We sell pool care products under our own brand and have them made under contract. Owners of small private pools ask us for a suction pool cleaner: a head that hangs on the pool's filter pump by a hose, moves over the floor by itself and cleans as it goes.

1. Volume: 30,000 heads a year.
2. Power: only the water drawn by the pool's own filter pump, 368 to 1,104 W. No battery or cable. It must start working at 1.4 L/s (5 m³/h) and bear 0.3 bar of suction.
3. Hose: it plugs into our existing hose, 38 mm outside, whose cuff takes a 32 mm (1 1/4 inch) taper spigot. The hose pulls with up to 50 N and must not wind itself up.
4. Travel: at least 2 m a minute on a flat floor. It must find its way off walls and not hang on low steps or floor drains.
5. Dirt: leaves, sand and grit up to 3 mm go down the hose to the pool's filter.
6. Size: no more than 700 mm long, 520 mm wide and 500 mm high, hose off.
7. Mass: no more than 1.9 kg dry, since owners lift it out by the hose.
8. Surroundings: chlorinated water from 10 to 35 °C, and sun. It must not scratch a vinyl liner.
9. Noise: no knocking that can be heard at the poolside.
10. Service: the owner changes whatever wears out first at home, with one cross-head screwdriver and few loose parts.
11. Setting: nothing may need adjusting by feel, at our contract maker's bench or at home.

# The design

## What the water can give

At 1.4 L/s and 0.3 bar there is at most 42 W (0.0014 m³/s × 30,000 Pa). Two metres a minute at about three pulses a second needs 11 mm a pulse. The hose may pull with 50 N. Suction on a 29 mm seal pulls the other way with 20 N (0.03 N/mm² × 660 mm²), which draws the hose joint into the head.

## Turning flow into steps

| Drive | For | Against |
|---|---|---|
| Turbine, gears and wheels | steady travel | vanes across a passage of about 25 mm catch leaves; gears and shaft seals run in grit |
| Hinged flap | few pieces | a hard flap knocks on its seat at each stroke; its hinge sits in the dirt |
| Rubber tube that collapses and reopens | no hinge; only soft lips meet when it shuts | the flow that starts it depends on wall and shape |

I take the rubber tube. Each time it shuts, the water column stops and jerks the head, and the floor disc loses its hold and slips.

The waist is flattened to 32 x 16 mm inside. At 1.4 L/s the water runs through its 402 mm² at 3.5 m/s, which lowers the pressure by 6 kPa. A round 32 mm tube would give 1.5 kPa. Silicone lips 2.0 to 2.2 mm thick should snap in at 1.1 to 1.2 L/s, an estimate still to be tested.

To reopen, the chamber round the diaphragm is joined to the hose by eight 6 mm vents, 226 mm² in all. Suction then reaches the outside of the lips and pulls them apart.

## A diaphragm that nobody has to stretch

Clamping both ends is simplest, but each millimetre of stretch should ask about 0.17 L/s more. At 1.5 mm the start could pass 1.4 L/s. So only the inlet flange is held. The outlet sits on an inner tube that floats 1.5 mm each way in the neck. Silicone 150 mm long grows about 0.7 mm over 15 K, which the float takes up. There is nothing to set.

## The lean

An upright tube would stand 463 mm high and pull straight up, with no forward share. At 20 degrees the guard wheel's rim would hang 15 mm off the floor and catch steps. At 48 degrees, 0.67 of the pull goes forward and 0.74 up, and the rim clears the floor by 215 mm.

A 138 g steel slug under the tube, 145 mm ahead of the disc's centre, presses the nose down with 1.2 N in water.

## Holding the floor without sealing to it

A small stiff pad would sweep little and hold little. A flexible disc, 418 mm over its lobes and 458 mm over its scoops, has 40 holes of 2,600 mm² in all. If all of the 1.4 L/s takes them, they cost about 0.4 kPa (0.54 m/s, discharge coefficient 0.6), which over 0.137 m² presses the disc down with roughly 55 N. What leaks in under the rim lowers that.

That suction also bends the web down. Twenty skids, 4 mm high, keep it off the floor round the inner twenty holes. Round each 13 mm hole there remain 163 mm² of side opening against 133 mm² of hole, so the floor does not throttle it.

The disc's bore is stretched over the foot's lower flange, 96 to 110 mm or 15%, and then turns freely. Ten scoops, raised about 12 mm at their tips, lift the rim over steps and drains. Eight slots in the foot's sole, about 910 mm², lead the water in at 1.5 m/s.

## Walls

A 349 mm ring turns on the collar nut and reaches 387 mm ahead of the disc's centre; the disc reaches 229. With the wall 60 degrees off straight ahead, the ring still reaches about 290 mm. It touches first and rolls the head round.

## The hose joint

A plain acetal face under 20 N would drag with about 0.08 N m (friction 0.2 at 18.9 mm radius). Sixteen 3 mm balls carry that load at 1.2 N each and drag less. The hose's 50 N goes the other way, through a slip bush into the nut's lip, at 0.15 MPa on 337 mm². There it drags with 0.12 to 0.20 N m (friction 0.2 at 19.9 mm, with and without the suction's 20 N), more than that plain face. The twist that the hose can pass on must be measured before release; if it is less, a second row of balls must replace the bush. A lip seal closes the joint.

The nut, M48 x 2, clamps the joint on an O-ring squeezed by 23%. Two screws lock it in notches all round the neck. Easing it to the next notch, at most about 20 degrees, lifts it up to 0.11 mm and leaves 16% of squeeze at nominal sizes. A cord 0.08 mm thin leaves 11%, so the groove's depth needs a close tolerance, still to be set.

The notches lie behind the nut's skirt, where they could only be found by feel. So the rim of the body's top flange carries a groove for each, in sight just below the lock screws. A 2.2 mm screw has 0.4 mm of room each way in a 3 mm notch. At the rim that is 0.5 mm (0.4 × 28 / 23.7), which the eye can judge.

A 50 N side pull at the spigot bends the body with 1.6 MPa where its cone ends (8 N m on a tube 49 mm outside with a 3.2 mm wall).

## Materials and moulds

At 30,000 a year, moulds suit every plastic and rubber piece that is not bought.

| Pieces | Material | Process and what it asks |
|---|---|---|
| Body | PVC | injection moulded in split halves, a core from each end; fins and pockets open sideways |
| Inlet plate, ballast caps | PVC | injection moulded; cemented to the body |
| Disc, foot pad | TPU | injection moulded; soft on the liner; the foot's lip strips off its core |
| Diaphragm | silicone | moulded with two side slides, so seams miss the folds |
| Inner tube | ABS | injection moulded, split lengthwise for its ribs |
| Thrust washer, slip bush, cage, retaining and compression rings | acetal | injection moulded; no parting line across running faces |
| Hose spigot, collar nut | PC | injection moulded; slides for the spigot, an unscrewing core for the nut |
| Deflector | HDPE | open-and-shut mould; light, high on the head |
| Lip seal | EPDM | moulded, parted clear of the lip |
| Ballast | free-cutting steel | turned and zinc plated |

Bought: O-ring 38 x 1.5, sixteen acetal balls, two stainless ST2.2 x 6.5 screws. There are no cables, and the only hose is the owner's.

## Building it and opening it again

Ballast, caps and inlet plate go into the body first. Retaining ring and inner tube are fitted to the diaphragm, and this cartridge slides in from the mouth. The O-ring and the open compression ring go on at the neck. The swivel, built beforehand inside the nut, is screwed on, eased just until its lock screws stand over marks on the flange, and locked. Foot, disc and deflector follow.

To change the diaphragm, the owner backs off two screws, unscrews the nut with the whole swivel, pulls off the compression ring and peels off the foot. The cartridge can then be pulled out.

## Check against the brief

| Need | Verdict |
|---|---|
| 30,000 a year | not shown yet: the processes suit it, but one head every 4 minutes (250 days of 8 hours) must be checked against mould cycles and bench time |
| Start at 1.4 L/s | to be tested; estimate 1.1 to 1.2 |
| 0.3 bar | to be tested; 40 N on the diaphragm's flange while shut |
| Hose fit, 50 N | spigot sized for the cuff; its grip, about 90 N by estimate, and the foot's snap lip to be tested |
| Hose not winding up | to be tested, with grit in the swivel and 50 N on the slip bush |
| 2 m a minute, walls, steps, drains | to be tested |
| Leaves, grit to 3 mm | passages clear the grit (4 mm under the web on its skids, 7.5 mm at the slots); leaves, and pick-up under the rim, to be tested |
| 700 x 520 x 500 mm | met: 616 x 458 x 450 |
| 1.9 kg | met by estimate, about 1.5 kg; to be weighed |
| Chlorine, sun, liner | to be tested |
| No knocking | to be tested; the lips are soft, but the inner tube's float and the spigot's 0.3 mm of end play could click at each pulse, and would then need soft stops |
| Home service | tools met: one cross-head screwdriver; few loose parts met: compression ring, retaining ring and inner tube, beside the swivel and the foot with its disc; pushing the tube into a new diaphragm by hand to be tested |
| No setting by feel | diaphragm met: the tube floats; nut: its notches lie behind the skirt, but the body's top flange carries a mark in sight for each, to line the lock screws up by eye to 0.5 mm; to be tested at the bench and at home |

The weak spots come from my own choices and stay open. The pulse rate cannot be known before a tank test. The sole's slots are 7.5 mm high, so larger hard debris stays outside. Acetal and PC must prove themselves in strongly chlorinated water; a piece that fails there needs another plastic. The ballast is small, so the nose has little weight to spare against a stiff hose. If it lifts in the tank, slug and boss must grow, within the 0.4 kg or so that the mass limit leaves.

design.py (build123d, millimetres) builds the pieces and their assembly, and ends with product, the parts list, where each made piece names the folder of its shop programs. Its other words: bodies: what moves as one, the first standing still; joins: how the copies of a body hold; joints: a tree, each at 0 in the pose drawn; rolls: how it runs on the floor; order: each copy with the way it comes from, and how far; show: about six seconds of the product at work; set: formed after fitting; along: threaded on before the wire is fixed; limbs: a latch, tab or flap that bends as part of its piece; yearly: how many are made in a year; spec: the ratings, loads, sizes and flows of such a product; drives: what moves each axis; tools: tool points with their payload. Part 1 of 2:

FILE: design.py
"""Suction pool cleaner with a pulsing diaphragm: the head, from the disc to the hose spigot."""
import functools
import math

from build123d import *


DRAFT = 1  # degrees, on mould faces
BORE_DRAFT = 0.6  # degrees, on cores and ribs
LEAD = 0.5  # lead-in chamfers
RUN = 0.3  # running play, a side
GUIDE = 0.2  # play of pilots and journals, a side
CEMENT = 0.1  # play of cemented seats, a side

# Tube axis. Stations (..._AT) are measured along it, from where it crosses the disc's axis.
LEAN = 48  # above the floor
AXIS_HEIGHT = 48

# Disc: a shallow cone; one of its ten sectors lies along +X
SECTORS = 10
DISC_TURN = -7
DISC_HOLE_R = 48
DISC_R = 209
DISC_HIGH, DISC_WEB, DISC_EDGE = 18, 3.3, 2.5
BEAD_W, BEAD_LOW, BEAD_HIGH = 3, 14, 19
LOBE = [(193, -40), (DISC_R, 4), (190, 51)]
DISC_HOLES = [(13, 106.5, 1), (8, 86, 19), (7, 163, 7), (7, 163, -11)]  # diameter, radius, angle
RIB_ARCS = [[(115, -8), (175, -11), (227, 0)], [(115, 0), (175, -1.5), (227, 11)], [(115, 8), (175, 8), (225, 22)]]
RIB_W, RIB_SLOT, RIB_ROOF, RIB_EDGE = 5.2, 2, 1.8, 1.4
RIB_FOOT_R, RIB_SHOULDER, RIB_TIP = 121, (132, 16.5), (220, 11.8)
RIDGE = [(90, 35, 0, 15, -0.3), (108, 36, 5, 21, 2.4), (130, 39, 11, 26, 4.4), (154, 46, 21, 28, 5.8),
         (176, 57, 33, 24, 6.5), (191, 72, 52, 15, 7), (198, 85, 64, 4, 7.4)]  # x, y, heading, width, height
RIDGE_FLANK = 1.5  # the flanks run on by half their width, down into web and scoop
TREADS, TREAD_W, TREAD_H = (10, 28), 2.4, 4  # skids under the web, at these angles between the holes, so that suction cannot shut the holes on the floor
TREAD_FROM, TREAD_TO, TREAD_RAMP = 58, 128, 12  # radii
HORN_TIP, HORN_HIGH, HORN_WALL = (204, 101), 14, 1.8
HORN_OUTER, HORN_INNER = [(165, 33), (191, 52)], [(157, 61), (180, 78)]
HORN_HEADING, HORN_START, HORN_HEEL = 18, 170, 196

# Foot pad: half outlines of the rim, from the rear to the front
FOOT_HIGH, RIM_LOW, RIM_EDGE = 41, 33, 3.5
RIM_OUTER = [(25, -75), (65, -26), (56, 32), (27, 72)]
RIM_INNER = [(19, -61), (51, -23), (46, 24), (22, 60)]
LIP = 2  # over the body's flange
SIDE_BLOCK = [(47, 0), (52.5, 0), (52.7, 14), (59.5, 14), (56.8, 34), (52, 34), (51.6, 19), (46, 19)]
SIDE_PAD = [(52, 14), (59.5, 14), (56.8, 34), (42, 58), (37, 54)]
NECK_R, FOOT_WALL = 52.5, 4.5
RETAINER_R, RETAINER_T = 55, 3.5  # under the disc
SOLE_T, MOUTH_R = 6, 32
FLOW_SLOTS, FLOW_SLOT_W, REAR_SLOT_W, FLOW_SLOT_H = 8, 16, 26, 7.5  # 900 mm2 in all, so 0.02 bar at 1.2 L/s

# Body: Z along the tube, +Y toward the floor
WALL = 3.2
TUBE = [(37, -70), (36, 40), (32, 179), (30.5, 183), (29, 220), (24.6, 245), (22.4, 343)]  # radius, station
TUBE_BLENDS = [3, 3, 60, 60]
TOP_FLANGE_R, TOP_FLANGE_AT, TOP_FLANGE_T = 28, 343, 3
THREAD_D, THREAD_PITCH, THREAD_AT, NECK_END_AT = 48, 2, 352.5, 359  # M48 x 2
BAND_R = 23.7  # under the thread; it pilots the nut's skirt
NOTCHES, NOTCH_PITCH, NOTCH_TOOTH = 11, 4.4, 2  # on each side, so that they go all round the band, for the nut seats at any angle
NOTCH_W, NOTCH_DEEP, NOTCH_FLOOR_R = 3, 7, 20.8  # they take a lock screw 0.8 long or short
MARKS, OPEN_MARK = (0, 10.7, 21.9, 34.2, 50), (71, 84)  # angles at which a lock screw enters a notch, and between which it enters an open one
MARK_W, MARK_DEEP = 1.2, 1.2  # grooves in the top flange's rim
NECK_BORE_R, NECK_LIP_AT = 19, 357  # a funnel leads the inner tube into the lip
PILOT_R, PILOT_H = 18.5, 1.5  # centres the thrust washer and carries the compression ring
ORING_BORE, ORING_CORD = 38, 1.5
ORING_STRETCH, ORING_GROOVE_W, ORING_GAP = 0.25, 2, 1.15  # it clings in its groove in the neck's end, squeezed by 23%
BASE_LOW, BASE_T = 35, 3  # flange in the foot
FIN_PLAN = [(39.4, 61.5), (42.5, 72), (49.5, 94), (55, 115), (56, 134), (53, 153), (41, 183), (33, 201), (27, 219)]
FIN_CAMBER = [(-12, 60), (-12.5, 125), (-3, 222)]
FIN_T, FIN_EDGE = 3.4, 1
FIN_HEEL = [(-12.4, 61.8, 6), (110, 58, 0), (110, 230, 0), (-25, 230, 0)]  # rounds the fin into the weight holder: y, station, corner radius
CHEEK_PLAN = [(30, -33), (39.5, -20), (45, -6), (47.5, 12), (46.5, 25), (42, 38)]
CHEEK = [(-22.5, -32, 0), (-26.5, 0, 150), (-24, 36, 10), (-7, 33, 8), (7, 12, 16), (-5, -5, 14), (-22.2, -9, 1), (-19.2, -32, 0)]  # y, station, corner radius
CHEEK_ROOM = [(-23.4, -5.5, 1), (-22.9, 12, 100), (-21.4, 33, 7), (-8.6, 30.4, 5), (3.6, 12, 13), (-6.6, -2.4, 11)]
CHEEK_SLOPE, CHEEK_BLEND = [(49.5, -24), (36.5, 5)], 10
HOLDER = [(-10.5, 62, 0), (44, 62, 12), (98, 118, 16), (52, 141, 10), (-10, 141, 0)]  # y, station, corner radius
HOLDER_SIDE, HOLDER_BLEND, HOLDER_EDGE = [(39, -14), (38, 5), (26.5, 38), (22, 100)], 20, 1.2
HOLDER_RIBS, HOLDER_RIB_T, HOLDER_RIB_SUNK = [(87, 100), (112, 100), (128, 61)], 2.4, 1.5  # station and reach of each rib
BOSS_Y, BOSS_AT, BOSS_R, BOSS_HALF = 53, 158.5, 16, 8

# Ballast and its caps
BALLAST_D, BALLAST_L = 26, 38
CAP_WALL, CAP_SPIGOT, CAP_SEAT_R = 2.6, 3, 14.6

# Inlet plate
INLET_AT, INLET_R, INLET_SKIRT, INLET_WALL = 13, 33.8, 9, 2.4
SEAT_R, SEAT_L = 20.5, 16

# Diaphragm, from its inlet face, in silicone of 50 Shore A. Behind a short, stiff nozzle lie thin lips, 16 mm apart, which snap in at 1.1 to 1.2 L/s.
DIA_L = 150
DIA_FLANGE_R, DIA_FLANGE_T = 29, 6  # carries 40 N of suction while the waist is shut
DIA_SEALS, SEAL_SQUEEZE = (9, 12.5), 0.6
DIA_SECTIONS = [(18, 18, 18, 3), (28, 18, 16.4, 2.8), (42, 18.1, 12.3, 2.5), (56, 18.2, 10.2, 2.2), (72, 18.3, 10.6, 2),
                (86, 18.2, 11.8, 2), (100, 17.4, 13.4, 2), (112, 16.2, 15, 2.2), (122, 16, 16, 2.6)]  # z, half width, half height, wall
DIA_RIBS, DIA_RIB_T, DIA_RIB_FROM = (-8, -4, 0, 4, 8), 1.6, 90
DIA_SOCKET, DIA_COLLAR_R, DIA_BEAD_R = 22, 17.4, 18.2
SOCKET_SQUEEZE, RING_SQUEEZE = 0.35, 0.05  # together a seventh of the collar's wall, so that the tube goes in by hand
LIP_CLOSE = 8  # degrees each lip swings in, until the two are 2 mm apart
RING_Z, RING_W, RING_R = 141, 5, 19.5  # retaining ring

# Inner tube. Its end stands out of the neck, where the compression ring goes on from the side, between two ribs.
PIPE_R, PIPE_BORE_R, PIPE_END_AT = 15, 12.3, 366
PIPE_TIP_R, PIPE_BARB = 14.2, 0.2
PIPE_RIB, PIPE_RIB_T = 1.2, 1.8
PIPE_FLOAT = 1.5  # each way, so that scatter and warm water leave the diaphragm unstretched: each mm of stretch would ask 0.17 L/s more
VENT_D, VENTS_AT = 6, (315, 325, 335, 345)  # 226 mm2, through which the chamber fills and empties at each pulse
GRIP_H, GRIP_TOOTH, GRIP_WRAP, GRIP_PLAY = 3.5, 1.2, 220, 0.15  # the ring springs 0.8 a side over the tube

# Swivel: one unit, captive in the nut. Suction bears on the balls under the spigot's race, a pull of the hose on the slip bush over it.
WASHER_T, WASHER_WALL = 2.8, 2.2
PIPE_ROOM_R, GUIDE_AT, GUIDE_L = 17, 370.5, 2.5
CATCH, CATCH_W = 0.4, 6  # the washer's two catches, which snap into windows of the nut
GLAND_R, GLAND_L = 17.7, 4.2  # for the lip seal
SEAL_H, SEAL_BASE, SEAL_WALL, SEAL_LIP_SQUEEZE, SEAL_RIM_SQUEEZE = 3.8, 1.2, 0.85, 0.4, 0.2
SPIGOT_R, SPIGOT_END_AT = 16, 415  # 32 mm (1 1/4 inch) pool hose cuff, on a slow taper
CUFF_SQUEEZE, CUFF_BEAD, CUFF_BEAD_BACK = 0.15, 0.6, 4  # taper and bead hold the cuff with about 90 N
STOP_R, STOP_PROUD = 17.9, 1.2  # the spigot's journal; its end stops the cuff clear of the nut
TAIL_R, TAIL_AT, TAIL_BORE_R, SPIGOT_BORE_R = 14.5, 369, 12.6, 14
RACE_R, RACE_T = 21.2, 2.4
BALL_D, BALLS, BALL_CIRCLE_R = 3, 16, 18.9
CAGE_T, CAGE_W = 1.1, 4.6
PEGS, PEG_D, PEG_HOLE_D, PEG_HEAD_D, PEG_HEAD_H = 4, 1.7, 2, 2.8, 0.5
BUSH_WALL, END_PLAY = 1.2, 0.3
NUT_AT = 346.6  # clear of the top flange, so that the nut always tightens on the washer
NUT_R, NUT_FLANGE_R, NUT_FLANGE_AT, NUT_FLANGE_T = 25.8, 33, 358.5, 3
NUT_BORE_R, NUT_SLEEVE_R, NUT_LIP_T = 21.8, 24.4, 3
NUT_CONE = 1  # fall of the flange's faces and the lip, so that the split mould leaves them
JOURNAL_R, JOURNAL_AT, JOURNAL_W = 26.1, 366.5, 3  # ridges that the deflector runs on
LUG_R, LUG_W, LOCK_AT = 30, 8, 350.5
SCREW_D, SCREW_L, SCREW_HEAD_D, SCREW_HEAD_H = 2.2, 6.5, 4.2, 1.8  # DIN 7981 C ST2.2 x 6.5
SCREW_PILOT_D, SCREW_TIP_R, SCREW_SEAT_R = 1.7, 0.2, 28.4  # the head seats, and the point stands 1.8 deep in a notch

# Deflector, from the middle plane of its wheel
WHEEL_AT, WHEEL_TURN = 383, 21
OUTER_R, OUTER_W = 171, 6.6
INNER_R, SPOKE_W, WHEEL_T = 96, 6.6, 4.4
SPOKES = 5
SPOKE = [(30, 8), (70, 3.5), (116, -2.5), (154, -17), (174, -43)]  # radius, angle
SPOKE_BLEND_R, SPOKE_WEB_R, SPOKE_SWEEP_R = 3, 4, 70  # at the crossings; in the narrow and the wide angle with the rim
HUB_R, HUB_FLANGE_R, HUB_BLEND_R, HUB_END_AT = 29, 38, 2, 395
FINGERS, FINGER_SLOT_W, FINGER_END_AT = 6, 10, 375
BARB = 0.7

# Worked out
THREAD_R = THREAD_D / 2
NUT_CREST_R = THREAD_R - 0.54 * THREAD_PITCH  # all that the nut is screwed over must pass its thread's crests
NUT_THREAD_AT = THREAD_AT + LEAD  # under it the skirt is plain
WASHER_R = NUT_CREST_R - 0.25
BALLAST_DOME_R = BOSS_R - CAP_WALL - RUN
GRIP_AT = NECK_END_AT + PILOT_H
SHOULDER_AT = NECK_END_AT + WASHER_T
GLAND_AT = GUIDE_AT + GUIDE_L
BALLS_AT = GLAND_AT + GLAND_L
RACE_AT = BALLS_AT + BALL_D
BUSH_AT = RACE_AT + RACE_T + END_PLAY
NUT_LIP_AT = BUSH_AT + BUSH_WALL
STOP_AT = NUT_LIP_AT + NUT_LIP_T + STOP_PROUD
BUSH_R = STOP_R + GUIDE + BUSH_WALL
PIPE_AT = INLET_AT + DIA_L - DIA_SOCKET
GROOVE_LOW, GROOVE_HIGH = BEAD_LOW - RUN, BEAD_HIGH + 2 * RUN
TUBE_FRAME = Pos(0, 0, AXIS_HEIGHT) * Rot(LEAN - 90, 0, 0)


def slope(length, degrees=BORE_DRAFT):
    return length * math.tan(math.radians(degrees))


def polar(radius, degrees):
    return radius * math.cos(math.radians(degrees)), radius * math.sin(math.radians(degrees))


def both_sides(half):
    return half + [(-x, y) for x, y in reversed(half)]


def outline(points, radii=()):
    """A polygon with rounded corners; the radii go with the points, 0 for a sharp corner."""
    anticlockwise = sum(a[0] * b[1] - b[0] * a[1] for a, b in zip(points, [*points[1:], points[0]])) > 0
    with BuildSketch(mode=Mode.PRIVATE) as sketch:
        Polygon(*(points if anticlockwise else reversed(points)), align=None)
        for point, radius in zip(points, radii):
            if radius:
                fillet(sketch.vertices().sort_by_distance((*point, 0))[0], radius)
    return sketch.sketch


def turned(points, radii=(), seam=0):
    """A section of (radius, z) revolved about Z; its seam is laid at an angle that is clear of other features."""
    with BuildPart(mode=Mode.PRIVATE) as ring:
        with BuildSketch(Plane.XZ.rotated((0, 0, seam))):
            add(outline(points, radii))
        revolve(axis=Axis.Z)
    return ring.part


# ---------------------------------------------------------------- disc

def disc_top(radius):
    return DISC_HIGH - (DISC_HIGH - DISC_EDGE) * (radius - DISC_HOLE_R) / (DISC_R - DISC_HOLE_R)


def disc_under(radius):
    return (DISC_HIGH - DISC_WEB) * (DISC_R - radius) / (DISC_R - DISC_HOLE_R)


def disc_middle(radius):
    return radius, (disc_top(radius) + disc_under(radius)) / 2


def rib_top(radius):
    return RIB_SHOULDER[1] + (RIB_TIP[1] - RIB_SHOULDER[1]) * (radius - RIB_SHOULDER[0]) / (RIB_TIP[0] - RIB_SHOULDER[0])


def curved_walls(width, side):
    """Three drafted walls along the rib arcs, trimmed to a side view that is revolved about the disc's axis."""
    walls = []
    for arc in RIB_ARCS:
        path = Edge.make_three_point_arc(*[(x, y, 0) for x, y in arc])
        with BuildPart() as wall:
            with BuildSketch(Plane(path @ 0, x_dir=Vector(0, 0, 1).cross(path % 0), z_dir=path % 0)):
                top = width / 2 - slope(DISC_HIGH)
                Polygon((-width / 2, -3), (width / 2, -3), (top, DISC_HIGH), (-top, DISC_HIGH), align=None)
            revolve(axis=Axis(path.arc_center, (0, 0, 1)), revolution_arc=math.degrees(path.length / path.radius))
            add(turned(side, seam=180), mode=Mode.INTERSECT)
        walls.append(wall.part)
    return walls


def rib_slots(grow=0):
    """The tread channels inside the ribs."""
    start, shoulder, end = RIB_FOOT_R + 3 - grow, RIB_SHOULDER[0] + 2 - grow, RIB_TIP[0] + 1
    roof = RIB_ROOF - grow
    return curved_walls(RIB_SLOT + 2 * grow, [(start, -2), (end, -2), (end, rib_top(end) - roof), (shoulder, rib_top(shoulder) - roof), (start, disc_under(start) - 0.5)])


def tread():
    """A skid under the web, along +X, with a ramp at each end."""
    sole = [(r, disc_under(r) - TREAD_H) for r in (TREAD_FROM + TREAD_RAMP, TREAD_TO - TREAD_RAMP)]
    with BuildPart() as skid:
        with BuildSketch(Plane.XZ):
            add(outline([disc_middle(TREAD_FROM), *sole, disc_middle(TREAD_TO)], [0, 5, 5]))
        extrude(amount=TREAD_W, both=True)
        with BuildSketch(Plane.YZ):
            Trapezoid(TREAD_W, DISC_HIGH, 90 + DRAFT, align=(Align.CENTER, Align.MIN))
        extrude(amount=TREAD_TO, mode=Mode.INTERSECT)
    return skid.part


def ridge(rows, sunk=0):
    """A curved pleat of gable section; sunk by a wall, it is the channel under it."""
    with BuildPart() as pleat:
        for x, y, heading, width, height in rows:
            way = Vector(*polar(1, heading))
            base = max(disc_top(math.hypot(x, y)), horn_floor(x, y)) - sunk
            height += disc_top(math.hypot(x, y)) - sunk - base
            half, eaves, bottom = RIDGE_FLANK * (width / 2 + 1.5), height - RIDGE_FLANK * (height + 1), -base - 5
            with BuildSketch(Plane((x, y, base), x_dir=Vector(0, 0, 1).cross(way), z_dir=way)):
                Polygon((-half, eaves), (-half, bottom), (half, bottom), (half, eaves), (0, height), align=None)
        loft()
    return pleat.part


def ridge_channel():
    """Cores the ridge out from below."""
    return ridge(RIDGE[1:-1], DISC_EDGE + 0.2)


def horn_floor(x, y):
    """Height of the scoop's floor, which rises from its heel to its tip."""
    way = Vector(*polar(1, HORN_HEADING))
    heel = disc_under(HORN_HEEL) + HORN_WALL
    return heel + (HORN_HIGH - 0.6 - heel) * (way.dot(Vector(x, y)) - HORN_HEEL) / (way.dot(Vector(*HORN_TIP)) - HORN_HEEL)


def horn_plan(grow=0):
    with BuildSketch(mode=Mode.PRIVATE) as plan:
        with BuildLine():
            ThreePointArc(*HORN_OUTER, (HORN_TIP[0] + 1, HORN_TIP[1] + 3))
            ThreePointArc(*HORN_INNER, (HORN_TIP[0] + 1, HORN_TIP[1] + 3))
            Line(HORN_OUTER[0], HORN_INNER[0])
        make_face()
        fillet(plan.vertices().sort_by(Axis.Y)[-1], 1)
        if grow:
            offset(amount=grow, kind=Kind.INTERSECTION if grow < 0 else Kind.ARC)
    return plan.sketch


HORN_SIDE = Plane.XZ.rotated((0, 0, HORN_HEADING))
HORN_REACH = Vector(*polar(1, HORN_HEADING)).dot(Vector(*HORN_TIP)) + 4


def horn_ramp(drop):
    """Side view of the scoop's floor, lowered by drop: heel and far end."""
    return [(u, horn_floor(*polar(u, HORN_HEADING)) - drop) for u in (HORN_HEEL, HORN_REACH)]


def horn():
    """The pointed scoop that lifts the rim over steps and drains."""
    heel, end = horn_ramp(HORN_WALL)
    start = (HORN_START, disc_top(HORN_START) - 0.8)
    with BuildPart() as hollow:
        with BuildSketch(Plane.XY.offset(-1)):
            add(horn_plan(-HORN_WALL))
        extrude(amount=HORN_HIGH + 6)
        with BuildSketch(HORN_SIDE):
            Polygon((HORN_START - 20, heel[1] + HORN_WALL), *horn_ramp(0), (HORN_REACH, 30), (HORN_START - 20, 30), align=None)
        extrude(amount=80, both=True, mode=Mode.INTERSECT)
    with BuildPart() as scoop:
        with BuildSketch(Plane.XY.offset(-1)):
            add(horn_plan())
        extrude(amount=HORN_HIGH + 5)
        with BuildSketch(HORN_SIDE):
            with BuildLine():
                tip = (HORN_REACH, end[1] + HORN_WALL - 0.2)
                Polyline(start, (HORN_HEEL - 2, disc_under(HORN_HEEL) + 0.9), (HORN_HEEL + 2, horn_floor(*polar(HORN_HEEL + 2, HORN_HEADING)) - HORN_WALL), end, tip)
                ThreePointArc(start, (HORN_HEEL + 4, 0.7 * HORN_HIGH), tip)
            make_face()
        extrude(amount=80, both=True, mode=Mode.INTERSECT)
        add(hollow.part, mode=Mode.SUBTRACT)
    return scoop.part


def rooted_ridge():
    """The ridge, ending in the middle of the web and of the scoop's floor and walls."""
    with BuildPart() as pleat:
        add(ridge(RIDGE))
        with BuildSketch():
            Circle(HORN_START + 10)
            add(horn_plan(-HORN_WALL / 2))
        extrude(amount=BEAD_HIGH, mode=Mode.INTERSECT)
        add(turned([(DISC_HOLE_R, -1), (HORN_REACH, -1), disc_middle(HORN_REACH - 10), disc_middle(DISC_HOLE_R)], seam=180), mode=Mode.SUBTRACT)
        with BuildSketch(HORN_SIDE):
            Polygon((HORN_HEEL, -1), (HORN_REACH, -1), *reversed(horn_ramp(HORN_WALL / 2)), align=None)
        extrude(amount=80, both=True, mode=Mode.SUBTRACT)
    return pleat.part


@functools.cache
def make_disc():
    bead_r, beyond = DISC_HOLE_R + BEAD_W, DISC_R + 2
    treads = [tread().rotate(Axis.Z, angle) for angle in TREADS]
    ribs = curved_walls(RIB_W, [disc_middle(RIB_FOOT_R - 2), disc_middle(DISC_R - 3), (RIB_TIP[0], RIB_TIP[1] - 0.8), RIB_TIP, RIB_SHOULDER])
    ribs = [rib.fillet(RIB_EDGE, [e for e in rib.edges() if e.length > RIB_W and e.bounding_box().max.Z > RIB_SHOULDER[1] - 0.1]) for rib in ribs]  # crowned
    with BuildPart() as disc:
        add(turned([(DISC_HOLE_R, BEAD_LOW), (bead_r, BEAD_LOW), (bead_r + 1, disc_under(bead_r + 1)), (beyond, disc_under(beyond)), (beyond, disc_top(beyond)),
                    (bead_r + 1, disc_top(bead_r + 1)), (bead_r, BEAD_HIGH), (DISC_HOLE_R, BEAD_HIGH)], [1, 0, 0, 0, 0, 0, 0, 1], seam=360 / SECTORS + DISC_TURN))  # web and centre bead
        with BuildSketch(Plane.XY.offset(-1)):  # scalloped rim
            with BuildLine():
                for k in range(SECTORS):
                    lobe = [Vector(*p).rotate(Axis.Z, k * 360 / SECTORS) for p in LOBE]
                    ThreePointArc(*lobe)
                    Line(lobe[2], lobe[0].rotate(Axis.Z, 360 / SECTORS))
            make_face()
        extrude(amount=BEAD_HIGH + 2, mode=Mode.INTERSECT)
        for feature, mode in ((ribs + [horn()], Mode.ADD), ([rooted_ridge()], Mode.ADD), (rib_slots() + [ridge_channel()], Mode.SUBTRACT), (treads, Mode.ADD)):
            with PolarLocations(0, SECTORS):
                add(feature, mode=mode)
        with BuildSketch():  # relief holes
            for diameter, radius, angle in DISC_HOLES:
                with PolarLocations(radius, SECTORS, angle):
                    Circle(diameter / 2)
        extrude(amount=BEAD_HIGH, mode=Mode.SUBTRACT)
    return disc.part


# ---------------------------------------------------------------- foot pad

def base_outline(lip):
    """The opening in the foot's rim, with its front, rear and sides carried on under the lip."""
    rear, hip, shoulder, front = (Vector(*p) for p in RIM_INNER)
    back, fore = hip - rear, shoulder - front
    corners = [rear - back * lip / abs(back.Y), hip + back * lip / back.X, shoulder + fore * lip / fore.X, front - fore * lip / abs(fore.Y)]
    return outline(both_sides([(p.X, p.Y) for p in corners]))


def flow_slots():
    """The ways through sole and wall, the widest at the rear."""
    with BuildPart(mode=Mode.PRIVATE) as slots:
        for k in range(FLOW_SLOTS):
            with BuildSketch(Plane.XZ.rotated((0, 0, k * 360 / FLOW_SLOTS)).offset(MOUTH_R - 6)):
                Trapezoid(FLOW_SLOT_W if k else REAR_SLOT_W, FLOW_SLOT_H, 75, align=(Align.CENTER, Align.MIN))
            extrude(amount=RETAINER_R - MOUTH_R + 6)
    return slots.part


@functools.cache
def make_foot_pad():
    groove_r = DISC_HOLE_R - 0.5
    with BuildPart() as foot:
        with BuildSketch(Plane.XY.offset(RIM_LOW)):  # rim
            add(outline(both_sides(RIM_OUTER), [5] * 8))
        extrude(amount=FOOT_HIGH - RIM_LOW, taper=DRAFT)
        fillet(foot.faces().sort_by(Axis.Z)[-1].edges(), RIM_EDGE)
        fillet(foot.faces().sort_by(Axis.Z)[0].edges(), RIM_EDGE / 2)
        with BuildPart(mode=Mode.PRIVATE) as block:  # side blocks keep the disc from riding up
            with BuildSketch(Plane.XY.offset(RIM_LOW + 0.5)):
                add(outline(SIDE_PAD, [0, 1.5, 1.5, 2.5]))
            extrude(amount=FOOT_HIGH - RIM_LOW - 1)
            fillet(block.faces().sort_by(Axis.Z)[-1].edges(), 1.2)
            with BuildSketch(Plane.XY.offset(GROOVE_HIGH + 0.4)):
                add(outline(SIDE_BLOCK, [0, 0, 0, 1.5]))
            extrude(amount=RIM_LOW - GROOVE_HIGH + 0.2)
        add([block.part, block.part.mirror(Plane.YZ)])
        add(turned([(MOUTH_R, 0), (groove_r, 0), (groove_r + 0.5, GROOVE_LOW - RETAINER_T - 1.5), (RETAINER_R, GROOVE_LOW - RETAINER_T), (RETAINER_R, GROOVE_LOW - 0.3),
                    (groove_r, GROOVE_LOW), (groove_r, GROOVE_HIGH), (NECK_R, GROOVE_HIGH + 0.2), (NECK_R, RIM_LOW + 1), (MOUTH_R, RIM_LOW + 1)], [0, 3, 1, 1.5, 0.5]))  # sole, disc groove and neck
        with BuildSketch(Plane.XY.offset(BASE_LOW)):  # groove for the body's flange
            add(base_outline(LIP + 0.1))
        extrude(amount=BASE_T, mode=Mode.SUBTRACT)
        with BuildSketch(Plane.XY.offset(BASE_LOW)):
            add(base_outline(0))
        extrude(amount=FOOT_HIGH - BASE_LOW, mode=Mode.SUBTRACT)
        bowl = groove_r - FOOT_WALL
        add(turned([(0, -1), (MOUTH_R + 3, -1), (MOUTH_R + 0.5, SOLE_T), (bowl - 0.3, SOLE_T), (bowl, GROOVE_HIGH + 1), (bowl + 3, GROOVE_HIGH + 5),
                    (bowl + 3.3, BASE_LOW + 1), (0, BASE_LOW + 1)], [0, 0, 0, 1, 4, 4]), mode=Mode.SUBTRACT)  # mouth and bowl
        add(flow_slots(), mode=Mode.SUBTRACT)
    return foot.part


# ---------------------------------------------------------------- body

BASE_PLANE = Plane(TUBE_FRAME.inverse() * Pos(0, 0, BASE_LOW))


def side_trim(points, plane, blend=0):
    """What lies inside an outline (x, ...) seen square to the plane, on the +X side: a curve, or lines with blended corners."""
    with BuildPart(mode=Mode.PRIVATE) as trim:
        with BuildSketch(plane):
            with BuildLine():
                FilletPolyline(*points, radius=blend) if blend else Spline(*points)
                Polyline(points[-1], (0, points[-1][1]), (0, points[0][1]), points[0])
            make_face()
        extrude(amount=250, both=True)
    return trim.part


def cambered_plate(camber, thickness, root, tip):
    """An arched plate that stands out along X and thins toward its edge."""
    with BuildPart(mode=Mode.PRIVATE) as plate:
        for x in (root, tip):
            thin = slope(x - root, 0.7)
            with BuildSketch(Plane.YZ.offset(x)):
                with BuildLine():
                    upper = ThreePointArc(*[(y + thin, z) for y, z in camber])
                    lower = ThreePointArc(*[(y + thickness - thin, z) for y, z in camber])
                    Line(upper @ 0, lower @ 0)
                    Line(upper @ 1, lower @ 1)
                make_face()
        loft(ruled=True)
    return plate.part


def fin():
    with BuildPart() as wing:
        add(cambered_plate(FIN_CAMBER, FIN_T, 20, 60))
        add(side_trim(FIN_PLAN, Plane.XZ), mode=Mode.INTERSECT)
        fillet([e for e in wing.edges() if e.length > 100 and e.center().X > 30], FIN_EDGE)
    return wing.part


def rounded(rows):
    return outline([row[:2] for row in rows], [row[2] for row in rows])


def inset(rows, by):
    """The outline (y, z, corner radius) moved inward, each side parallel to itself."""
    points = [Vector(*row[:2]) for row in rows]
    hand = math.copysign(1, sum(a.cross(b).Z for a, b in zip(points, points[1:] + points[:1])))
    moved = []
    for before, point, after, row in zip(points[-1:] + points[:-1], points, points[1:] + points[:1], rows):
        n0, n1 = (Vector(0, 0, hand).cross(side.normalized()) for side in (point - before, after - point))
        point += (n0 + n1) * by / (1 + n0.dot(n1))
        moved.append((point.X, point.Y, row[2] and row[2] - math.copysign(1, hand * n0.cross(n1).Z) * by))
    return moved


def drafted(rows, start, end):
    """An outline drawn along X from start to end, narrowing by the draft."""
    with BuildPart(mode=Mode.PRIVATE) as prism:
        for x in (start, end):
            with BuildSketch(Plane.YZ.offset(x)):
                add(rounded(inset(rows, slope(abs(x - start)))))
        loft(ruled=True)
    return prism.part


def side_rim(part, beyond):
    """The edges round the faces that look out along X."""
    side = [face.edges() for face in part.faces() if face.normal_at().X > 0.3 and face.bounding_box().min.X > beyond]
    return [edge for edge in part.edges() if sum(edge in edges for edges in side) == 1]


def cheek():
    """An arched shelf with a hood under it, open to the side."""
    root, reach = 20, 50
    with BuildPart() as pod:
        add(drafted(CHEEK, root, reach))
        add(side_trim(CHEEK_PLAN, Plane.XZ), mode=Mode.INTERSECT)
        add(side_trim([(CHEEK_SLOPE[0][0], -30), *CHEEK_SLOPE, (CHEEK_SLOPE[1][0] - 3, 12)], Plane.XY, CHEEK_BLEND), mode=Mode.INTERSECT)
        fillet(side_rim(pod.part, root), FIN_EDGE)
        add(drafted(CHEEK_ROOM, reach, root + 1), mode=Mode.SUBTRACT)
    return pod.part


def weight_holder():
    """A ribbed pocket on each side of a middle web, and the ballast's boss above them."""
    reach = HOLDER_SIDE[0][0] + 1
    with BuildPart() as ribs:
        for station, length in HOLDER_RIBS:
            with BuildSketch(Plane.XZ.offset(-length)):
                root, tip = HOLDER_RIB_T / 2, HOLDER_RIB_T / 2 - slope(reach)
                Polygon((0, station - root), (reach, station - tip), (reach, station + tip), (0, station + root), align=None)
            extrude(amount=length - HOLDER[-1][0])
        add(side_trim([(x - HOLDER_RIB_SUNK, y) for x, y in HOLDER_SIDE], Plane.XY, HOLDER_BLEND), mode=Mode.INTERSECT)
        add(drafted(inset(HOLDER, WALL / 2), 0, reach), mode=Mode.INTERSECT)
    with BuildPart() as holder:
        add(drafted(HOLDER, 0, reach))
        add(side_trim(HOLDER_SIDE, Plane.XY, HOLDER_BLEND), mode=Mode.INTERSECT)
        add(drafted([(y - 5 * (y < 0), z, r) for y, z, r in inset(HOLDER, WALL - slope(reach) / 2)], reach, WALL / 2), mode=Mode.SUBTRACT)
        fillet([edge for edge in side_rim(holder.part, WALL) if edge.bounding_box().max.Y > 0], HOLDER_EDGE)
        add(ribs.part)
        with BuildSketch(Plane.YZ):  # web under the boss
            Polygon((20, HOLDER[-1][1] - 1), (BOSS_Y, HOLDER[-1][1] - 2), (BOSS_Y + 8, BOSS_AT - 20), (BOSS_Y + 8, BOSS_AT), (BOSS_Y, BOSS_AT + BOSS_R - 2), (20, BOSS_AT + BOSS_R + 4), align=None)
        extrude(amount=WALL / 2)
        with Locations(Plane.YZ * Pos(BOSS_Y, BOSS_AT)):
            Cone(BOSS_R + slope(BOSS_HALF, DRAFT), BOSS_R, BOSS_HALF, align=(Align.CENTER, Align.CENTER, Align.MIN))
    return holder.part


def tube_radius(station):
    (r0, s0), (r1, s1) = next(pair for pair in zip(TUBE, TUBE[1:]) if pair[1][1] >= station)
    return r0 + (r1 - r0) * (station - s0) / (s1 - s0)


def below_base():
    """All that lies under the body's flange."""
    return BASE_PLANE.location * Box(400, 500, 200, align=(Align.CENTER, Align.CENTER, Align.MAX), mode=Mode.PRIVATE)


@functools.cache
def body_bores():
    """The diaphragm's chamber from the mouth; from the top, the lip that guides the inner tube and the O-ring's groove."""
    shoulder, start = INLET_AT + INLET_SKIRT, TUBE[0][1] - 1
    seat, lip, groove = INLET_R + CEMENT, PIPE_R + PIPE_RIB + RUN, ORING_BORE / 2 + ORING_STRETCH
    chamber = turned([(0, start), (seat + slope(shoulder - start), start), (seat, shoulder), (tube_radius(shoulder) - WALL - 0.3, shoulder),
                      *[(r - WALL, s - 1) for r, s in TUBE[2:]], (NECK_BORE_R, NECK_LIP_AT - 3), (lip, NECK_LIP_AT), (0, NECK_LIP_AT)], [0, 0, 0, 0, *TUBE_BLENDS, 0, 2])
    neck = turned([(0, NECK_LIP_AT), (lip, NECK_LIP_AT), (lip + slope(GRIP_AT - NECK_LIP_AT), GRIP_AT), (0, GRIP_AT)])
    floor = NECK_END_AT - ORING_GAP
    gland = turned([(groove, floor), (groove + ORING_GROOVE_W, floor), (groove + ORING_GROOVE_W, NECK_END_AT), (groove, NECK_END_AT)], [0.2, 0.2])
    return chamber, neck, gland


def lock_notches():
    """Pockets along X in the band; the two outermost are open, and end at a tooth on the parting. The nut is tightened, and eased until each lock screw faces one."""
    with BuildPart(mode=Mode.PRIVATE) as notches:
        for k in range(-(NOTCHES // 2), NOTCHES // 2 + 1):
            near = abs(k) * NOTCH_PITCH - NOTCH_W / 2
            mouth = math.sqrt(THREAD_R**2 - max(near, 0) ** 2)
            width, depth = (2 * NOTCH_W, mouth - NOTCH_TOOTH / 2) if abs(k) == NOTCHES // 2 else (NOTCH_W, NOTCH_DEEP)
            with BuildSketch(Plane.YZ.offset(mouth)):
                with Locations((math.copysign(near + width / 2, k), LOCK_AT)):
                    RectangleRounded(width, NOTCH_W, 0.5)
            extrude(amount=-depth, taper=BORE_DRAFT)
        with Locations((0, 0, LOCK_AT)):
            Cylinder(NOTCH_FLOOR_R, 2 * NOTCH_W, rotation=(0, 0, 180), mode=Mode.SUBTRACT)
    return notches.part


def notch_marks():
    """Grooves along X in the top flange's rim, in sight below the lock screws: one for each notch, the outermost as wide as the open notches."""
    rim, beyond = TOP_FLANGE_R, TOP_FLANGE_R + 1
    cuts = []  # floor, and the two sides
    for angle in MARKS:
        middle = polar(rim, angle)[1]
        low, high = middle - MARK_W / 2, middle + MARK_W / 2
        cuts.append((math.sqrt(rim**2 - high**2) - MARK_DEEP, low, high))
    cuts.append((polar(rim, OPEN_MARK[1])[0], polar(rim, OPEN_MARK[0])[1], beyond))
    with BuildPart(mode=Mode.PRIVATE) as marks:
        with BuildSketch(Plane.XY.offset(TOP_FLANGE_AT - 1)):
            for way, rows in ((1, cuts), (-1, cuts[1:])):
                for floor, low, high in rows:
                    flare = slope(beyond - floor)
                    add(outline([(floor, way * low), (beyond, way * (low - flare)), (beyond, way * (high + flare)), (floor, way * high)]))
        extrude(amount=TOP_FLANGE_T + 2)
    return marks.part


@functools.cache
def body_outside():
    """The body before its bore is cored."""
    with BuildPart() as side:
        add([weight_holder(), fin()])
        add(drafted(FIN_HEEL, -1, 60), mode=Mode.INTERSECT)
        add(cheek())
    with BuildPart() as skin:
        flange_top, depth = TOP_FLANGE_AT + TOP_FLANGE_T, 0.61 * THREAD_PITCH
        add(turned([(0, TUBE[0][1]), *TUBE[:-1], (TUBE[-1][0], TOP_FLANGE_AT - 0.3), (TOP_FLANGE_R, TOP_FLANGE_AT + 0.3), (TOP_FLANGE_R, flange_top - 0.3), (BAND_R, flange_top + 0.2),
                    (BAND_R, THREAD_AT - 0.2), (THREAD_R, THREAD_AT), (THREAD_R, NECK_END_AT - 0.7), (THREAD_R - depth, NECK_END_AT),
                    (PILOT_R, NECK_END_AT), (PILOT_R, GRIP_AT - 0.3), (PILOT_R - 0.3, GRIP_AT), (0, GRIP_AT)],
                   [0, 0, 0, *TUBE_BLENDS, 1, 1, 0.8, 0.3], seam=-90))  # tube, top flange, band, threaded neck and pilot
        notches, marks = lock_notches(), notch_marks()
        add([notches, notches.mirror(Plane.YZ)], mode=Mode.SUBTRACT)
        add([marks, marks.mirror(Plane.YZ)], mode=Mode.SUBTRACT)
        add([side.part, side.part.mirror(Plane.YZ)])
        add(below_base(), mode=Mode.SUBTRACT)
        with BuildPart(mode=Mode.PRIVATE) as flange:  # it snaps into the foot
            with BuildSketch():
                add(base_outline(LIP))
            extrude(amount=BASE_T)
            with BuildSketch(Plane.XZ):  # drafted to each side
                side_x = RIM_OUTER[1][0]
                Polygon((0, BASE_T), *both_sides([(-side_x, BASE_T - slope(side_x)), (-side_x, 0)]), align=None)
            extrude(amount=100, both=True, mode=Mode.INTERSECT)
        add(BASE_PLANE.location * flange.part)
        bore = BALLAST_D / 2 + 0.2  # for the ballast, with a seat for a cap at each end
        seat = [(bore + slope(BOSS_HALF - CAP_SPIGOT), BOSS_HALF - CAP_SPIGOT - 0.2), (CAP_SEAT_R, BOSS_HALF - CAP_SPIGOT - 0.2), (CAP_SEAT_R, BOSS_HALF + 0.5), (0, BOSS_HALF + 0.5)]
        add(Pos(0, BOSS_Y, BOSS_AT) * Rot(0, 90, 0) * turned([(bore, 0), *seat, *[(r, -z) for r, z in reversed(seat)]]), mode=Mode.SUBTRACT)
    return skin.part


@functools.cache
def make_body():
    with BuildPart() as body:
        add(body_outside())
        add(list(body_bores()), mode=Mode.SUBTRACT)
    return body.part


def make_ballast():
    """A steel slug, its ends shaped to the caps."""
    radius, half, dome = BALLAST_D / 2, BALLAST_L / 2, BALLAST_DOME_R
    rim = BOSS_HALF + math.sqrt(dome**2 - radius**2)
    with BuildPart() as ballast:
        with BuildSketch(Plane.XZ):
            with BuildLine():
                face = (math.sqrt(dome**2 - (half - BOSS_HALF) ** 2), half)
                Polyline((0, 0), (radius, 0), (radius, rim))
                RadiusArc((radius, rim), face, -dome)
                Polyline(face, (0, half), (0, 0))
            make_face()
            mirror(about=Plane.XZ)
        revolve(axis=Axis.Z)
    return ballast.part


def make_ballast_cap():
    inner, spigot = BOSS_R - CAP_WALL, CAP_SEAT_R - CEMENT
    with BuildPart() as cap:
        with BuildSketch(Plane.XZ):
            with BuildLine():
                CenterArc((0, 0), BOSS_R, 0, 90)
                CenterArc((0, 0), inner, 0, 90)
                Line((0, inner), (0, BOSS_R))
                Polyline((BOSS_R, 0), (spigot, 0), (spigot, 0.3 - CAP_SPIGOT), (spigot - 0.3, -CAP_SPIGOT), (inner + 0.05, -CAP_SPIGOT), (inner, 0))
            make_face()
        revolve(axis=Axis.Z)
    return cap.part


# ---------------------------------------------------------------- diaphragm cartridge

def make_inlet_plate():
    """A cup that closes the chamber's mouth; the diaphragm's flange lies flush in it."""
    cup, back = INLET_R - INLET_WALL, DIA_FLANGE_T + INLET_WALL
    with BuildPart() as plate:
        add(turned([(cup + 0.3, 0), (INLET_R + slope(INLET_SKIRT), 0), (INLET_R + slope(LEAD), INLET_SKIRT - LEAD), (INLET_R - 0.3, INLET_SKIRT), (cup, INLET_SKIRT), (cup - 1, back),
                    (SEAT_R + INLET_WALL, back), (SEAT_R + INLET_WALL - 0.3, SEAT_L), (SEAT_R - slope(SEAT_L - DIA_FLANGE_T), SEAT_L), (SEAT_R, DIA_FLANGE_T + 1), (SEAT_R + LEAD, DIA_FLANGE_T), (cup, DIA_FLANGE_T)],
                   [0, 0, 0, 0, 0, 0, 1.2, 0, 0, 0, 0, 1.2]))
    return plate.part


def diaphragm_waist(inside=False):
    with BuildPart() as waist:
        for z, half_width, half_height, wall in DIA_SECTIONS:
            with BuildSketch(Plane.XY.offset(z)):
                Ellipse(half_width - wall * inside, half_height - wall * inside)
        loft()
    return waist.part


@functools.cache
def diaphragm_passage():
    (first, inlet, _, inlet_wall), (last, outlet, _, outlet_wall) = DIA_SECTIONS[0], DIA_SECTIONS[-1]
    socket = DIA_L - DIA_SOCKET
    with BuildPart() as passage:
        add(diaphragm_waist(inside=True))
        add(turned([(0, 0), (inlet + 1, 0), (inlet - inlet_wall + 1, DIA_FLANGE_T - 2), (inlet - inlet_wall, first), (0, first)], [0, 0, 4]))
        add(turned([(0, last), (outlet - outlet_wall, last), (outlet - outlet_wall, socket), (PIPE_R - SOCKET_SQUEEZE, socket), (PIPE_R - SOCKET_SQUEEZE, DIA_L - 1), (PIPE_R + LEAD, DIA_L), (0, DIA_L)]))
    return passage.part


@functools.cache
def diaphragm_outside():
    (first, inlet, *_), (last, outlet, *_) = DIA_SECTIONS[0], DIA_SECTIONS[-1]
    collar, seal, groove = SEAT_R - RUN, SEAT_R + SEAL_SQUEEZE, (RING_Z - 0.2, RING_Z + RING_W + 0.2)
    with BuildPart() as skin:
        add(diaphragm_waist())
        add(turned([(0, 0), (DIA_FLANGE_R, 0), (DIA_FLANGE_R, DIA_FLANGE_T), (collar, DIA_FLANGE_T),  # inlet flange, collar and sealing ribs
                    *[p for z in DIA_SEALS for p in ((collar, z - 1.2), (seal, z - 0.3), (seal, z + 0.3), (collar, z + 1.2))], (collar, SEAT_L - 1), (inlet, first), (0, first)], [0, 1.5]))
        add(turned([(0, last), (outlet, last), (DIA_COLLAR_R, last + 5), (DIA_COLLAR_R, groove[0] - 3), (DIA_BEAD_R, groove[0] - 2), (DIA_BEAD_R, groove[0]), (DIA_COLLAR_R, groove[0]),  # outlet collar
                    (DIA_COLLAR_R, groove[1]), (DIA_BEAD_R, groove[1]), (DIA_BEAD_R, DIA_L - 2), (DIA_COLLAR_R - 0.5, DIA_L), (0, DIA_L)]))
        with BuildPart(mode=Mode.PRIVATE) as ribs:  # they hold the outlet open while the waist is shut
            with BuildSketch():
                with Locations([(x, 0) for x in DIA_RIBS]):
                    Rectangle(DIA_RIB_T, 2 * inlet)
            extrude(amount=DIA_L)
            add(turned([(0, DIA_RIB_FROM), (9, DIA_RIB_FROM), (outlet, DIA_RIB_FROM + 8), (DIA_COLLAR_R - 0.3, last - 8), (DIA_COLLAR_R - 0.3, last + 6), (0, last + 6)]), mode=Mode.INTERSECT)
        add(ribs.part)
    return skin.part


def make_diaphragm():
    with BuildPart() as diaphragm:
        add(diaphragm_outside())
        add(diaphragm_passage(), mode=Mode.SUBTRACT)
    return diaphragm.part


def make_retaining_ring():
    grip = DIA_COLLAR_R - RING_SQUEEZE
    with BuildPart() as ring:
        add(turned([(grip + LEAD, 0), (RING_R - 0.1, 0), (RING_R, RING_W / 2), (RING_R - 0.1, RING_W), (grip + LEAD, RING_W), (grip + 0.05, RING_W - LEAD), (grip, RING_W / 2), (grip + 0.05, LEAD)]))
    return ring.part


def pipe_bore():
    """It narrows from each end to the middle."""
    length = PIPE_END_AT - PIPE_AT
    mouth = PIPE_BORE_R + slope(length / 2, 0.55)
    return [(mouth, 0), (PIPE_BORE_R, length / 2), (mouth, length)]


def make_inner_tube():
    length, barb = PIPE_END_AT - PIPE_AT, RING_Z - 2 - (DIA_L - DIA_SOCKET)
    grip, crest = GRIP_AT - PIPE_AT, PIPE_R + PIPE_RIB
    ribs = (grip - PIPE_FLOAT - PIPE_RIB_T, grip + GRIP_TOOTH + PIPE_FLOAT)
    with BuildPart() as pipe:
        add(turned([(PIPE_TIP_R, 0), (PIPE_R, 4), (PIPE_R, barb - 4), (PIPE_R + PIPE_BARB, barb), (PIPE_R, barb + 0.3),  # tapered nose, and a barb behind the retaining ring
                    (PIPE_R, DIA_SOCKET), (PIPE_R + 2, DIA_SOCKET + 0.1), (PIPE_R + 2, DIA_SOCKET + 1.5), (PIPE_R, DIA_SOCKET + 2.2),  # stop collar
                    *[p for z in ribs for p in ((PIPE_R, z), (crest, z + 0.1), (crest, z + PIPE_RIB_T - 0.1), (PIPE_R, z + PIPE_RIB_T))],  # ribs for the compression ring
                    (PIPE_R, length - LEAD), (PIPE_R - LEAD, length), *reversed(pipe_bore())], seam=90))
        with BuildSketch(Plane.YZ):  # vents that lead suction round the diaphragm
            with Locations([(0, station - PIPE_AT) for station in VENTS_AT]):
                Circle(VENT_D / 2)
        extrude(amount=PIPE_R + 1, both=True, mode=Mode.SUBTRACT)
    return pipe.part

def make_compression_ring():
    """An open ring that lies on the neck's pilot, its tooth between the inner tube's ribs. The thrust washer goes over it and keeps it shut."""
    tooth, bore = PIPE_R + GRIP_PLAY, PIPE_R + PIPE_RIB + GRIP_PLAY
    with BuildPart() as ring:
        with BuildSketch(Plane.XZ.rotated((0, 0, -GRIP_WRAP / 2))):
            add(outline([(tooth, 0), (PILOT_R, 0), (PILOT_R - 0.05, GRIP_H - LEAD), (PILOT_R - LEAD, GRIP_H), (bore + 0.05, GRIP_H), (bore, GRIP_TOOTH), (tooth, GRIP_TOOTH)]))
        revolve(axis=Axis.Z, revolution_arc=GRIP_WRAP)
    return ring.part


# ---------------------------------------------------------------- swivel

def make_o_ring():
    with BuildPart() as ring:
        Torus((ORING_BORE + ORING_CORD) / 2, ORING_CORD / 2)
    return ring.part


def make_ball():
    with BuildPart() as ball:
        Sphere(BALL_D / 2)
    return ball.part


def nut_bore_radius(station):
    return NUT_BORE_R - slope(station - SHOULDER_AT)


def washer_bore():
    """From the underside up: rooms for the compression ring and the inner tube's end, the spigot's guide, and the lip seal's gland."""
    ring, guide = PILOT_R + GUIDE, TAIL_R + GUIDE
    step, ceiling, floor, top = PILOT_H + GRIP_H + GUIDE, GUIDE_AT - NECK_END_AT, GLAND_AT - NECK_END_AT, BALLS_AT - NECK_END_AT
    return [(ring + 0.35, 0), (ring, 0.35), (ring - slope(step), step), (PIPE_ROOM_R, step), (PIPE_ROOM_R - slope(ceiling - step), ceiling), (guide, ceiling),
            (guide, floor - 0.3), (guide + 0.3, floor), (GLAND_R, floor), (GLAND_R + slope(GLAND_L), top - 0.3), (GLAND_R + 0.3, top)]


def make_thrust_washer():
    """The nut clamps its foot on the neck, over the O-ring and the compression ring. It guides the spigot and holds its seal, and its top is the balls' lower race."""
    top, step = BALLS_AT - NECK_END_AT, PILOT_H + GRIP_H + WASHER_WALL
    rim, skirt, waist = nut_bore_radius(BALLS_AT) - GUIDE, PILOT_R + GUIDE + WASHER_WALL, GLAND_R + WASHER_WALL
    catch = nut_bore_radius(BALLS_AT - RACE_T) + CATCH
    with BuildPart() as washer:
        add(turned([*reversed(washer_bore()), (WASHER_R, 0), (WASHER_R, WASHER_T), (skirt, WASHER_T), (skirt, step - 1), (waist - 0.6, step + 1), (waist - 0.6, GLAND_AT - NECK_END_AT - 1),
                    (waist, top - RACE_T - 0.6), (rim, top - RACE_T), (rim, top - 0.3), (rim - 0.3, top)], seam=90))
        with BuildPart(mode=Mode.PRIVATE) as catches:
            add(turned([(waist, top - RACE_T), (catch, top - RACE_T), (catch, top - RACE_T + 0.5), (rim - 0.1, top - 0.3), (waist, top - 0.3)], seam=90))
            Box(2 * THREAD_R, CATCH_W, 2 * top, mode=Mode.INTERSECT)
        add(catches.part)
    return washer.part


def make_lip_seal():
    """A cup that opens toward the pool, whose pressure lays the lip on the spigot's tail. The lip follows the spigot's end and side play."""
    heel, edge, rim = TAIL_R + 2 * RUN, TAIL_R - SEAL_LIP_SQUEEZE, GLAND_R + SEAL_RIM_SQUEEZE
    with BuildPart() as seal:
        add(turned([(heel, 0), (GLAND_R - 0.2, 0), (rim, SEAL_BASE), (rim, SEAL_H), (rim - SEAL_WALL, SEAL_H), (rim - SEAL_WALL - 0.1, SEAL_BASE),
                    (heel + SEAL_WALL - 0.1, SEAL_BASE), (edge + SEAL_WALL, SEAL_H), (edge + 0.3, SEAL_H), (edge, SEAL_H - 0.5), (heel, SEAL_BASE - 0.4)], [0] * 5 + [0.3, 0.3]))
    return seal.part


def spigot_bore():
    """From the tail up; it is narrowest inside the seal."""
    length, throat, race = SPIGOT_END_AT - TAIL_AT, BALLS_AT - TAIL_AT, RACE_AT - TAIL_AT
    return [(TAIL_BORE_R + slope(throat), 0), (TAIL_BORE_R, throat), (SPIGOT_BORE_R, race + 2), (SPIGOT_BORE_R + slope(length - race - 2), length)]


def make_hose_spigot():
    length, race, stop = SPIGOT_END_AT - TAIL_AT, RACE_AT - TAIL_AT, STOP_AT - TAIL_AT
    bead, taper = length - CUFF_BEAD_BACK, SPIGOT_R + CUFF_SQUEEZE
    with BuildPart() as spigot:
        add(turned([(TAIL_R - 0.7, 0), (TAIL_R - slope(race) / 2, 1.5), (TAIL_R + slope(race) / 2, race), (RACE_R, race), (RACE_R, race + RACE_T),  # tail, with a lead for the seal's lip, and race
                    (STOP_R, race + RACE_T), (STOP_R - slope(stop - race - RACE_T), stop - 0.3), (STOP_R - 0.3, stop),  # journal and the cuff's stop
                    (taper + slope(bead - stop), stop), (taper, bead - 0.5), (SPIGOT_R + CUFF_BEAD, bead), (SPIGOT_R + CUFF_BEAD, bead + 0.6), (SPIGOT_R - 0.4, length),  # taper and bead
                    *reversed(spigot_bore())], [0, 0, 1, 0, 0, 0.3, 0, 0, 0.3]))
    return spigot.part


def make_slip_bush():
    """Lines the nut's lip: the spigot's upper journal, and its thrust face when the hose pulls."""
    bore, top = STOP_R + GUIDE, BUSH_WALL + NUT_LIP_T
    with BuildPart() as bush:
        add(turned([(bore + 0.4, 0), (RACE_R, 0), (RACE_R, BUSH_WALL), (BUSH_R, BUSH_WALL), (BUSH_R, top - 0.3), (BUSH_R - 0.3, top), (bore, top), (bore + slope(top), 0.4)]))
    return bush.part


def peg_places(side):
    """Between the balls: the pegs on one side of each quarter, the holes on the other."""
    return PolarLocations(BALL_CIRCLE_R, PEGS, side * 180 / BALLS)


def countersink():
    """Stands on z = 0 and widens upward."""
    return Solid.make_cone(PEG_HOLE_D / 2, PEG_HEAD_D / 2, PEG_HEAD_H)


def cage_ring(peg):
    """One half of the ball cage, its joint face at z = 0; turned over, its pegs meet the other's holes."""
    with BuildPart() as cage:
        with BuildSketch():
            Circle(BALL_CIRCLE_R + CAGE_W / 2)
            Circle(BALL_CIRCLE_R - CAGE_W / 2, mode=Mode.SUBTRACT)
            with peg_places(-1):
                Circle(PEG_HOLE_D / 2, mode=Mode.SUBTRACT)
        extrude(amount=-CAGE_T)
        with PolarLocations(BALL_CIRCLE_R, BALLS):  # pockets
            Cone(BALL_D / 2 - 0.15, BALL_D / 2 + 0.15, CAGE_T, align=(Align.CENTER, Align.CENTER, Align.MAX), mode=Mode.SUBTRACT)
        with peg_places(-1):
            add(Pos(0, 0, PEG_HEAD_H - CAGE_T) * Rot(180, 0, 0) * countersink(), mode=Mode.SUBTRACT)
        with peg_places(1):
            add(peg)
    return cage.part


def staked_peg():
    neck = CAGE_T - PEG_HEAD_H
    return turned([(0, 0), (PEG_D / 2, 0), (PEG_D / 2, neck), (PEG_HOLE_D / 2, neck), (PEG_HEAD_D / 2, CAGE_T), (0, CAGE_T)])


def make_cage_ring():
    """With its pegs heat-staked flush."""
    return cage_ring(staked_peg())


def nut_bore():
    """From the skirt's mouth up through the lip."""
    start, run_out, shoulder, lip = NUT_THREAD_AT - NUT_AT, NECK_END_AT + 1 - NUT_AT, SHOULDER_AT - NUT_AT, NUT_LIP_AT - NUT_AT
    hole = BUSH_R + GUIDE / 2
    return [(THREAD_R + LEAD, 0), (THREAD_R + GUIDE, LEAD), (THREAD_R + GUIDE / 2, start - 0.1), (THREAD_R, start), (THREAD_R, run_out - 0.6), (NUT_CREST_R, run_out), (NUT_CREST_R, shoulder),
            (NUT_BORE_R, shoulder), (nut_bore_radius(NUT_LIP_AT), lip), (hole + 0.3, lip), (hole, lip + 0.3), (hole, lip + NUT_LIP_T)]


def make_collar_nut():
    flange, journal, top = NUT_FLANGE_AT - NUT_AT, JOURNAL_AT - NUT_AT, NUT_LIP_AT + NUT_LIP_T - NUT_AT
    seat, lock, rim = flange + NUT_FLANGE_T, LOCK_AT - NUT_AT, top - NUT_CONE
    with BuildPart() as nut:
        add(turned([*reversed(nut_bore()), (NUT_R, 0), (NUT_R, flange - NUT_CONE), (NUT_FLANGE_R, flange), (NUT_FLANGE_R, seat + 0.1 - NUT_CONE), (NUT_SLEEVE_R + 0.4, seat + 0.1),
                    (NUT_SLEEVE_R + 0.4, journal - 0.05), (JOURNAL_R, journal), (JOURNAL_R, journal + JOURNAL_W / 2), (NUT_SLEEVE_R, journal + JOURNAL_W + 1),
                    (NUT_SLEEVE_R, rim - JOURNAL_W - 1.5), (JOURNAL_R, rim - JOURNAL_W), (JOURNAL_R, rim - 1.5), (JOURNAL_R - 1.5, rim)],
                   [0] * len(nut_bore()) + [0.6, 1, 1, 1], seam=90))  # skirt, flange and the deflector's two ridges
        with BuildPart(mode=Mode.PRIVATE) as lug:  # for a lock screw
            with BuildSketch(Plane.YZ.offset(THREAD_R + 1)):
                with Locations((0, (flange + 1.6) / 2 + 0.4)):
                    RectangleRounded(LUG_W, flange + 1.6, 2.5)
            extrude(amount=LUG_R - THREAD_R - 1, taper=3)
            fillet(lug.faces().sort_by(Axis.X)[-1].edges(), 1)
        add([lug.part, lug.part.mirror(Plane.YZ)])
        pilot, sink, floor = SCREW_PILOT_D / 2, SCREW_HEAD_D / 2 + 0.2, SCREW_SEAT_R
        with Locations([Plane((0, 0, lock), z_dir=(way, 0, 0)) for way in (1, -1)]):  # cored, counterbored pilot holes
            add(turned([(0, NUT_BORE_R), (pilot, NUT_BORE_R), (pilot + slope(floor - NUT_BORE_R), floor), (sink, floor),
                        (sink + slope(LUG_R - floor, DRAFT), LUG_R), (0, LUG_R)]), mode=Mode.SUBTRACT)
        with BuildSketch(Plane.YZ):  # windows for the washer's catches
            with Locations((0, BALLS_AT - RACE_T / 2 - NUT_AT)):
                RectangleRounded(CATCH_W + 1, RACE_T + 2 * RUN, 0.4)
        extrude(amount=JOURNAL_R, both=True, mode=Mode.SUBTRACT)
    return nut.part


def make_lock_screw():
    with BuildPart() as screw:
        add(turned([(0, -SCREW_L), (SCREW_TIP_R, -SCREW_L), (SCREW_D / 2, 1.8 - SCREW_L), (SCREW_D / 2, 0), (SCREW_HEAD_D / 2, 0), (SCREW_HEAD_D / 2, SCREW_HEAD_H), (0, SCREW_HEAD_H)], [0] * 5 + [0.8]))
        with BuildSketch(Plane.XY.offset(SCREW_HEAD_H)):  # cross recess
            Rectangle(2, 0.5)
            Rectangle(0.5, 2)
        extrude(amount=-1, mode=Mode.SUBTRACT)
    return screw.part


# ---------------------------------------------------------------- deflector

HUB_BORE_R = JOURNAL_R + RUN
HUB_LOW = NUT_FLANGE_AT + NUT_FLANGE_T - WHEEL_AT
BARB_TOP = JOURNAL_AT - RUN - WHEEL_AT


def wheel_windows():
    """The two openings between a spoke and the next, with their corners blended."""
    hub, bend, knee, curl, rim = [polar(*p) for p in SPOKE]
    with BuildSketch(mode=Mode.PRIVATE) as spoke:
        with BuildLine():
            root = ThreePointArc(hub, bend, knee)
            turn = TangentArc(knee, curl, tangent=root % 1)
            TangentArc(curl, rim, tangent=turn % 1)
            offset(amount=SPOKE_W / 2)
        make_face()
    windows = []
    for inner, outer in ((HUB_FLANGE_R, INNER_R - SPOKE_W / 2), (INNER_R + SPOKE_W / 2, OUTER_R - OUTER_W / 2 + 0.2)):
        with BuildSketch(mode=Mode.PRIVATE) as ring:
            Circle(outer)
            Circle(inner, mode=Mode.SUBTRACT)
            with PolarLocations(0, SPOKES):
                add(spoke.sketch, mode=Mode.SUBTRACT)
        window = ring.faces().sort_by_distance(polar(inner + 5, 180))[0]
        corners = [v for v in window.vertices() if min(abs(v.center().length - r) for r in (inner, outer)) < 0.01]
        at_rim = sorted((v for v in corners if v.center().length > INNER_R + SPOKE_W), key=lambda v: v.Y)
        radii = dict(zip(at_rim, (SPOKE_SWEEP_R, SPOKE_WEB_R)))
        for corner in corners:
            window = window.fillet_2d(radii.get(corner, SPOKE_BLEND_R), [window.vertices().sort_by_distance(corner)[0]])
        windows.append(window)
    return windows


def hub_bore():
    """From the barbs' faces up to the hub's end."""
    top = HUB_END_AT - WHEEL_AT
    return [(HUB_BORE_R, BARB_TOP), (HUB_BORE_R + slope(top - BARB_TOP), top)]
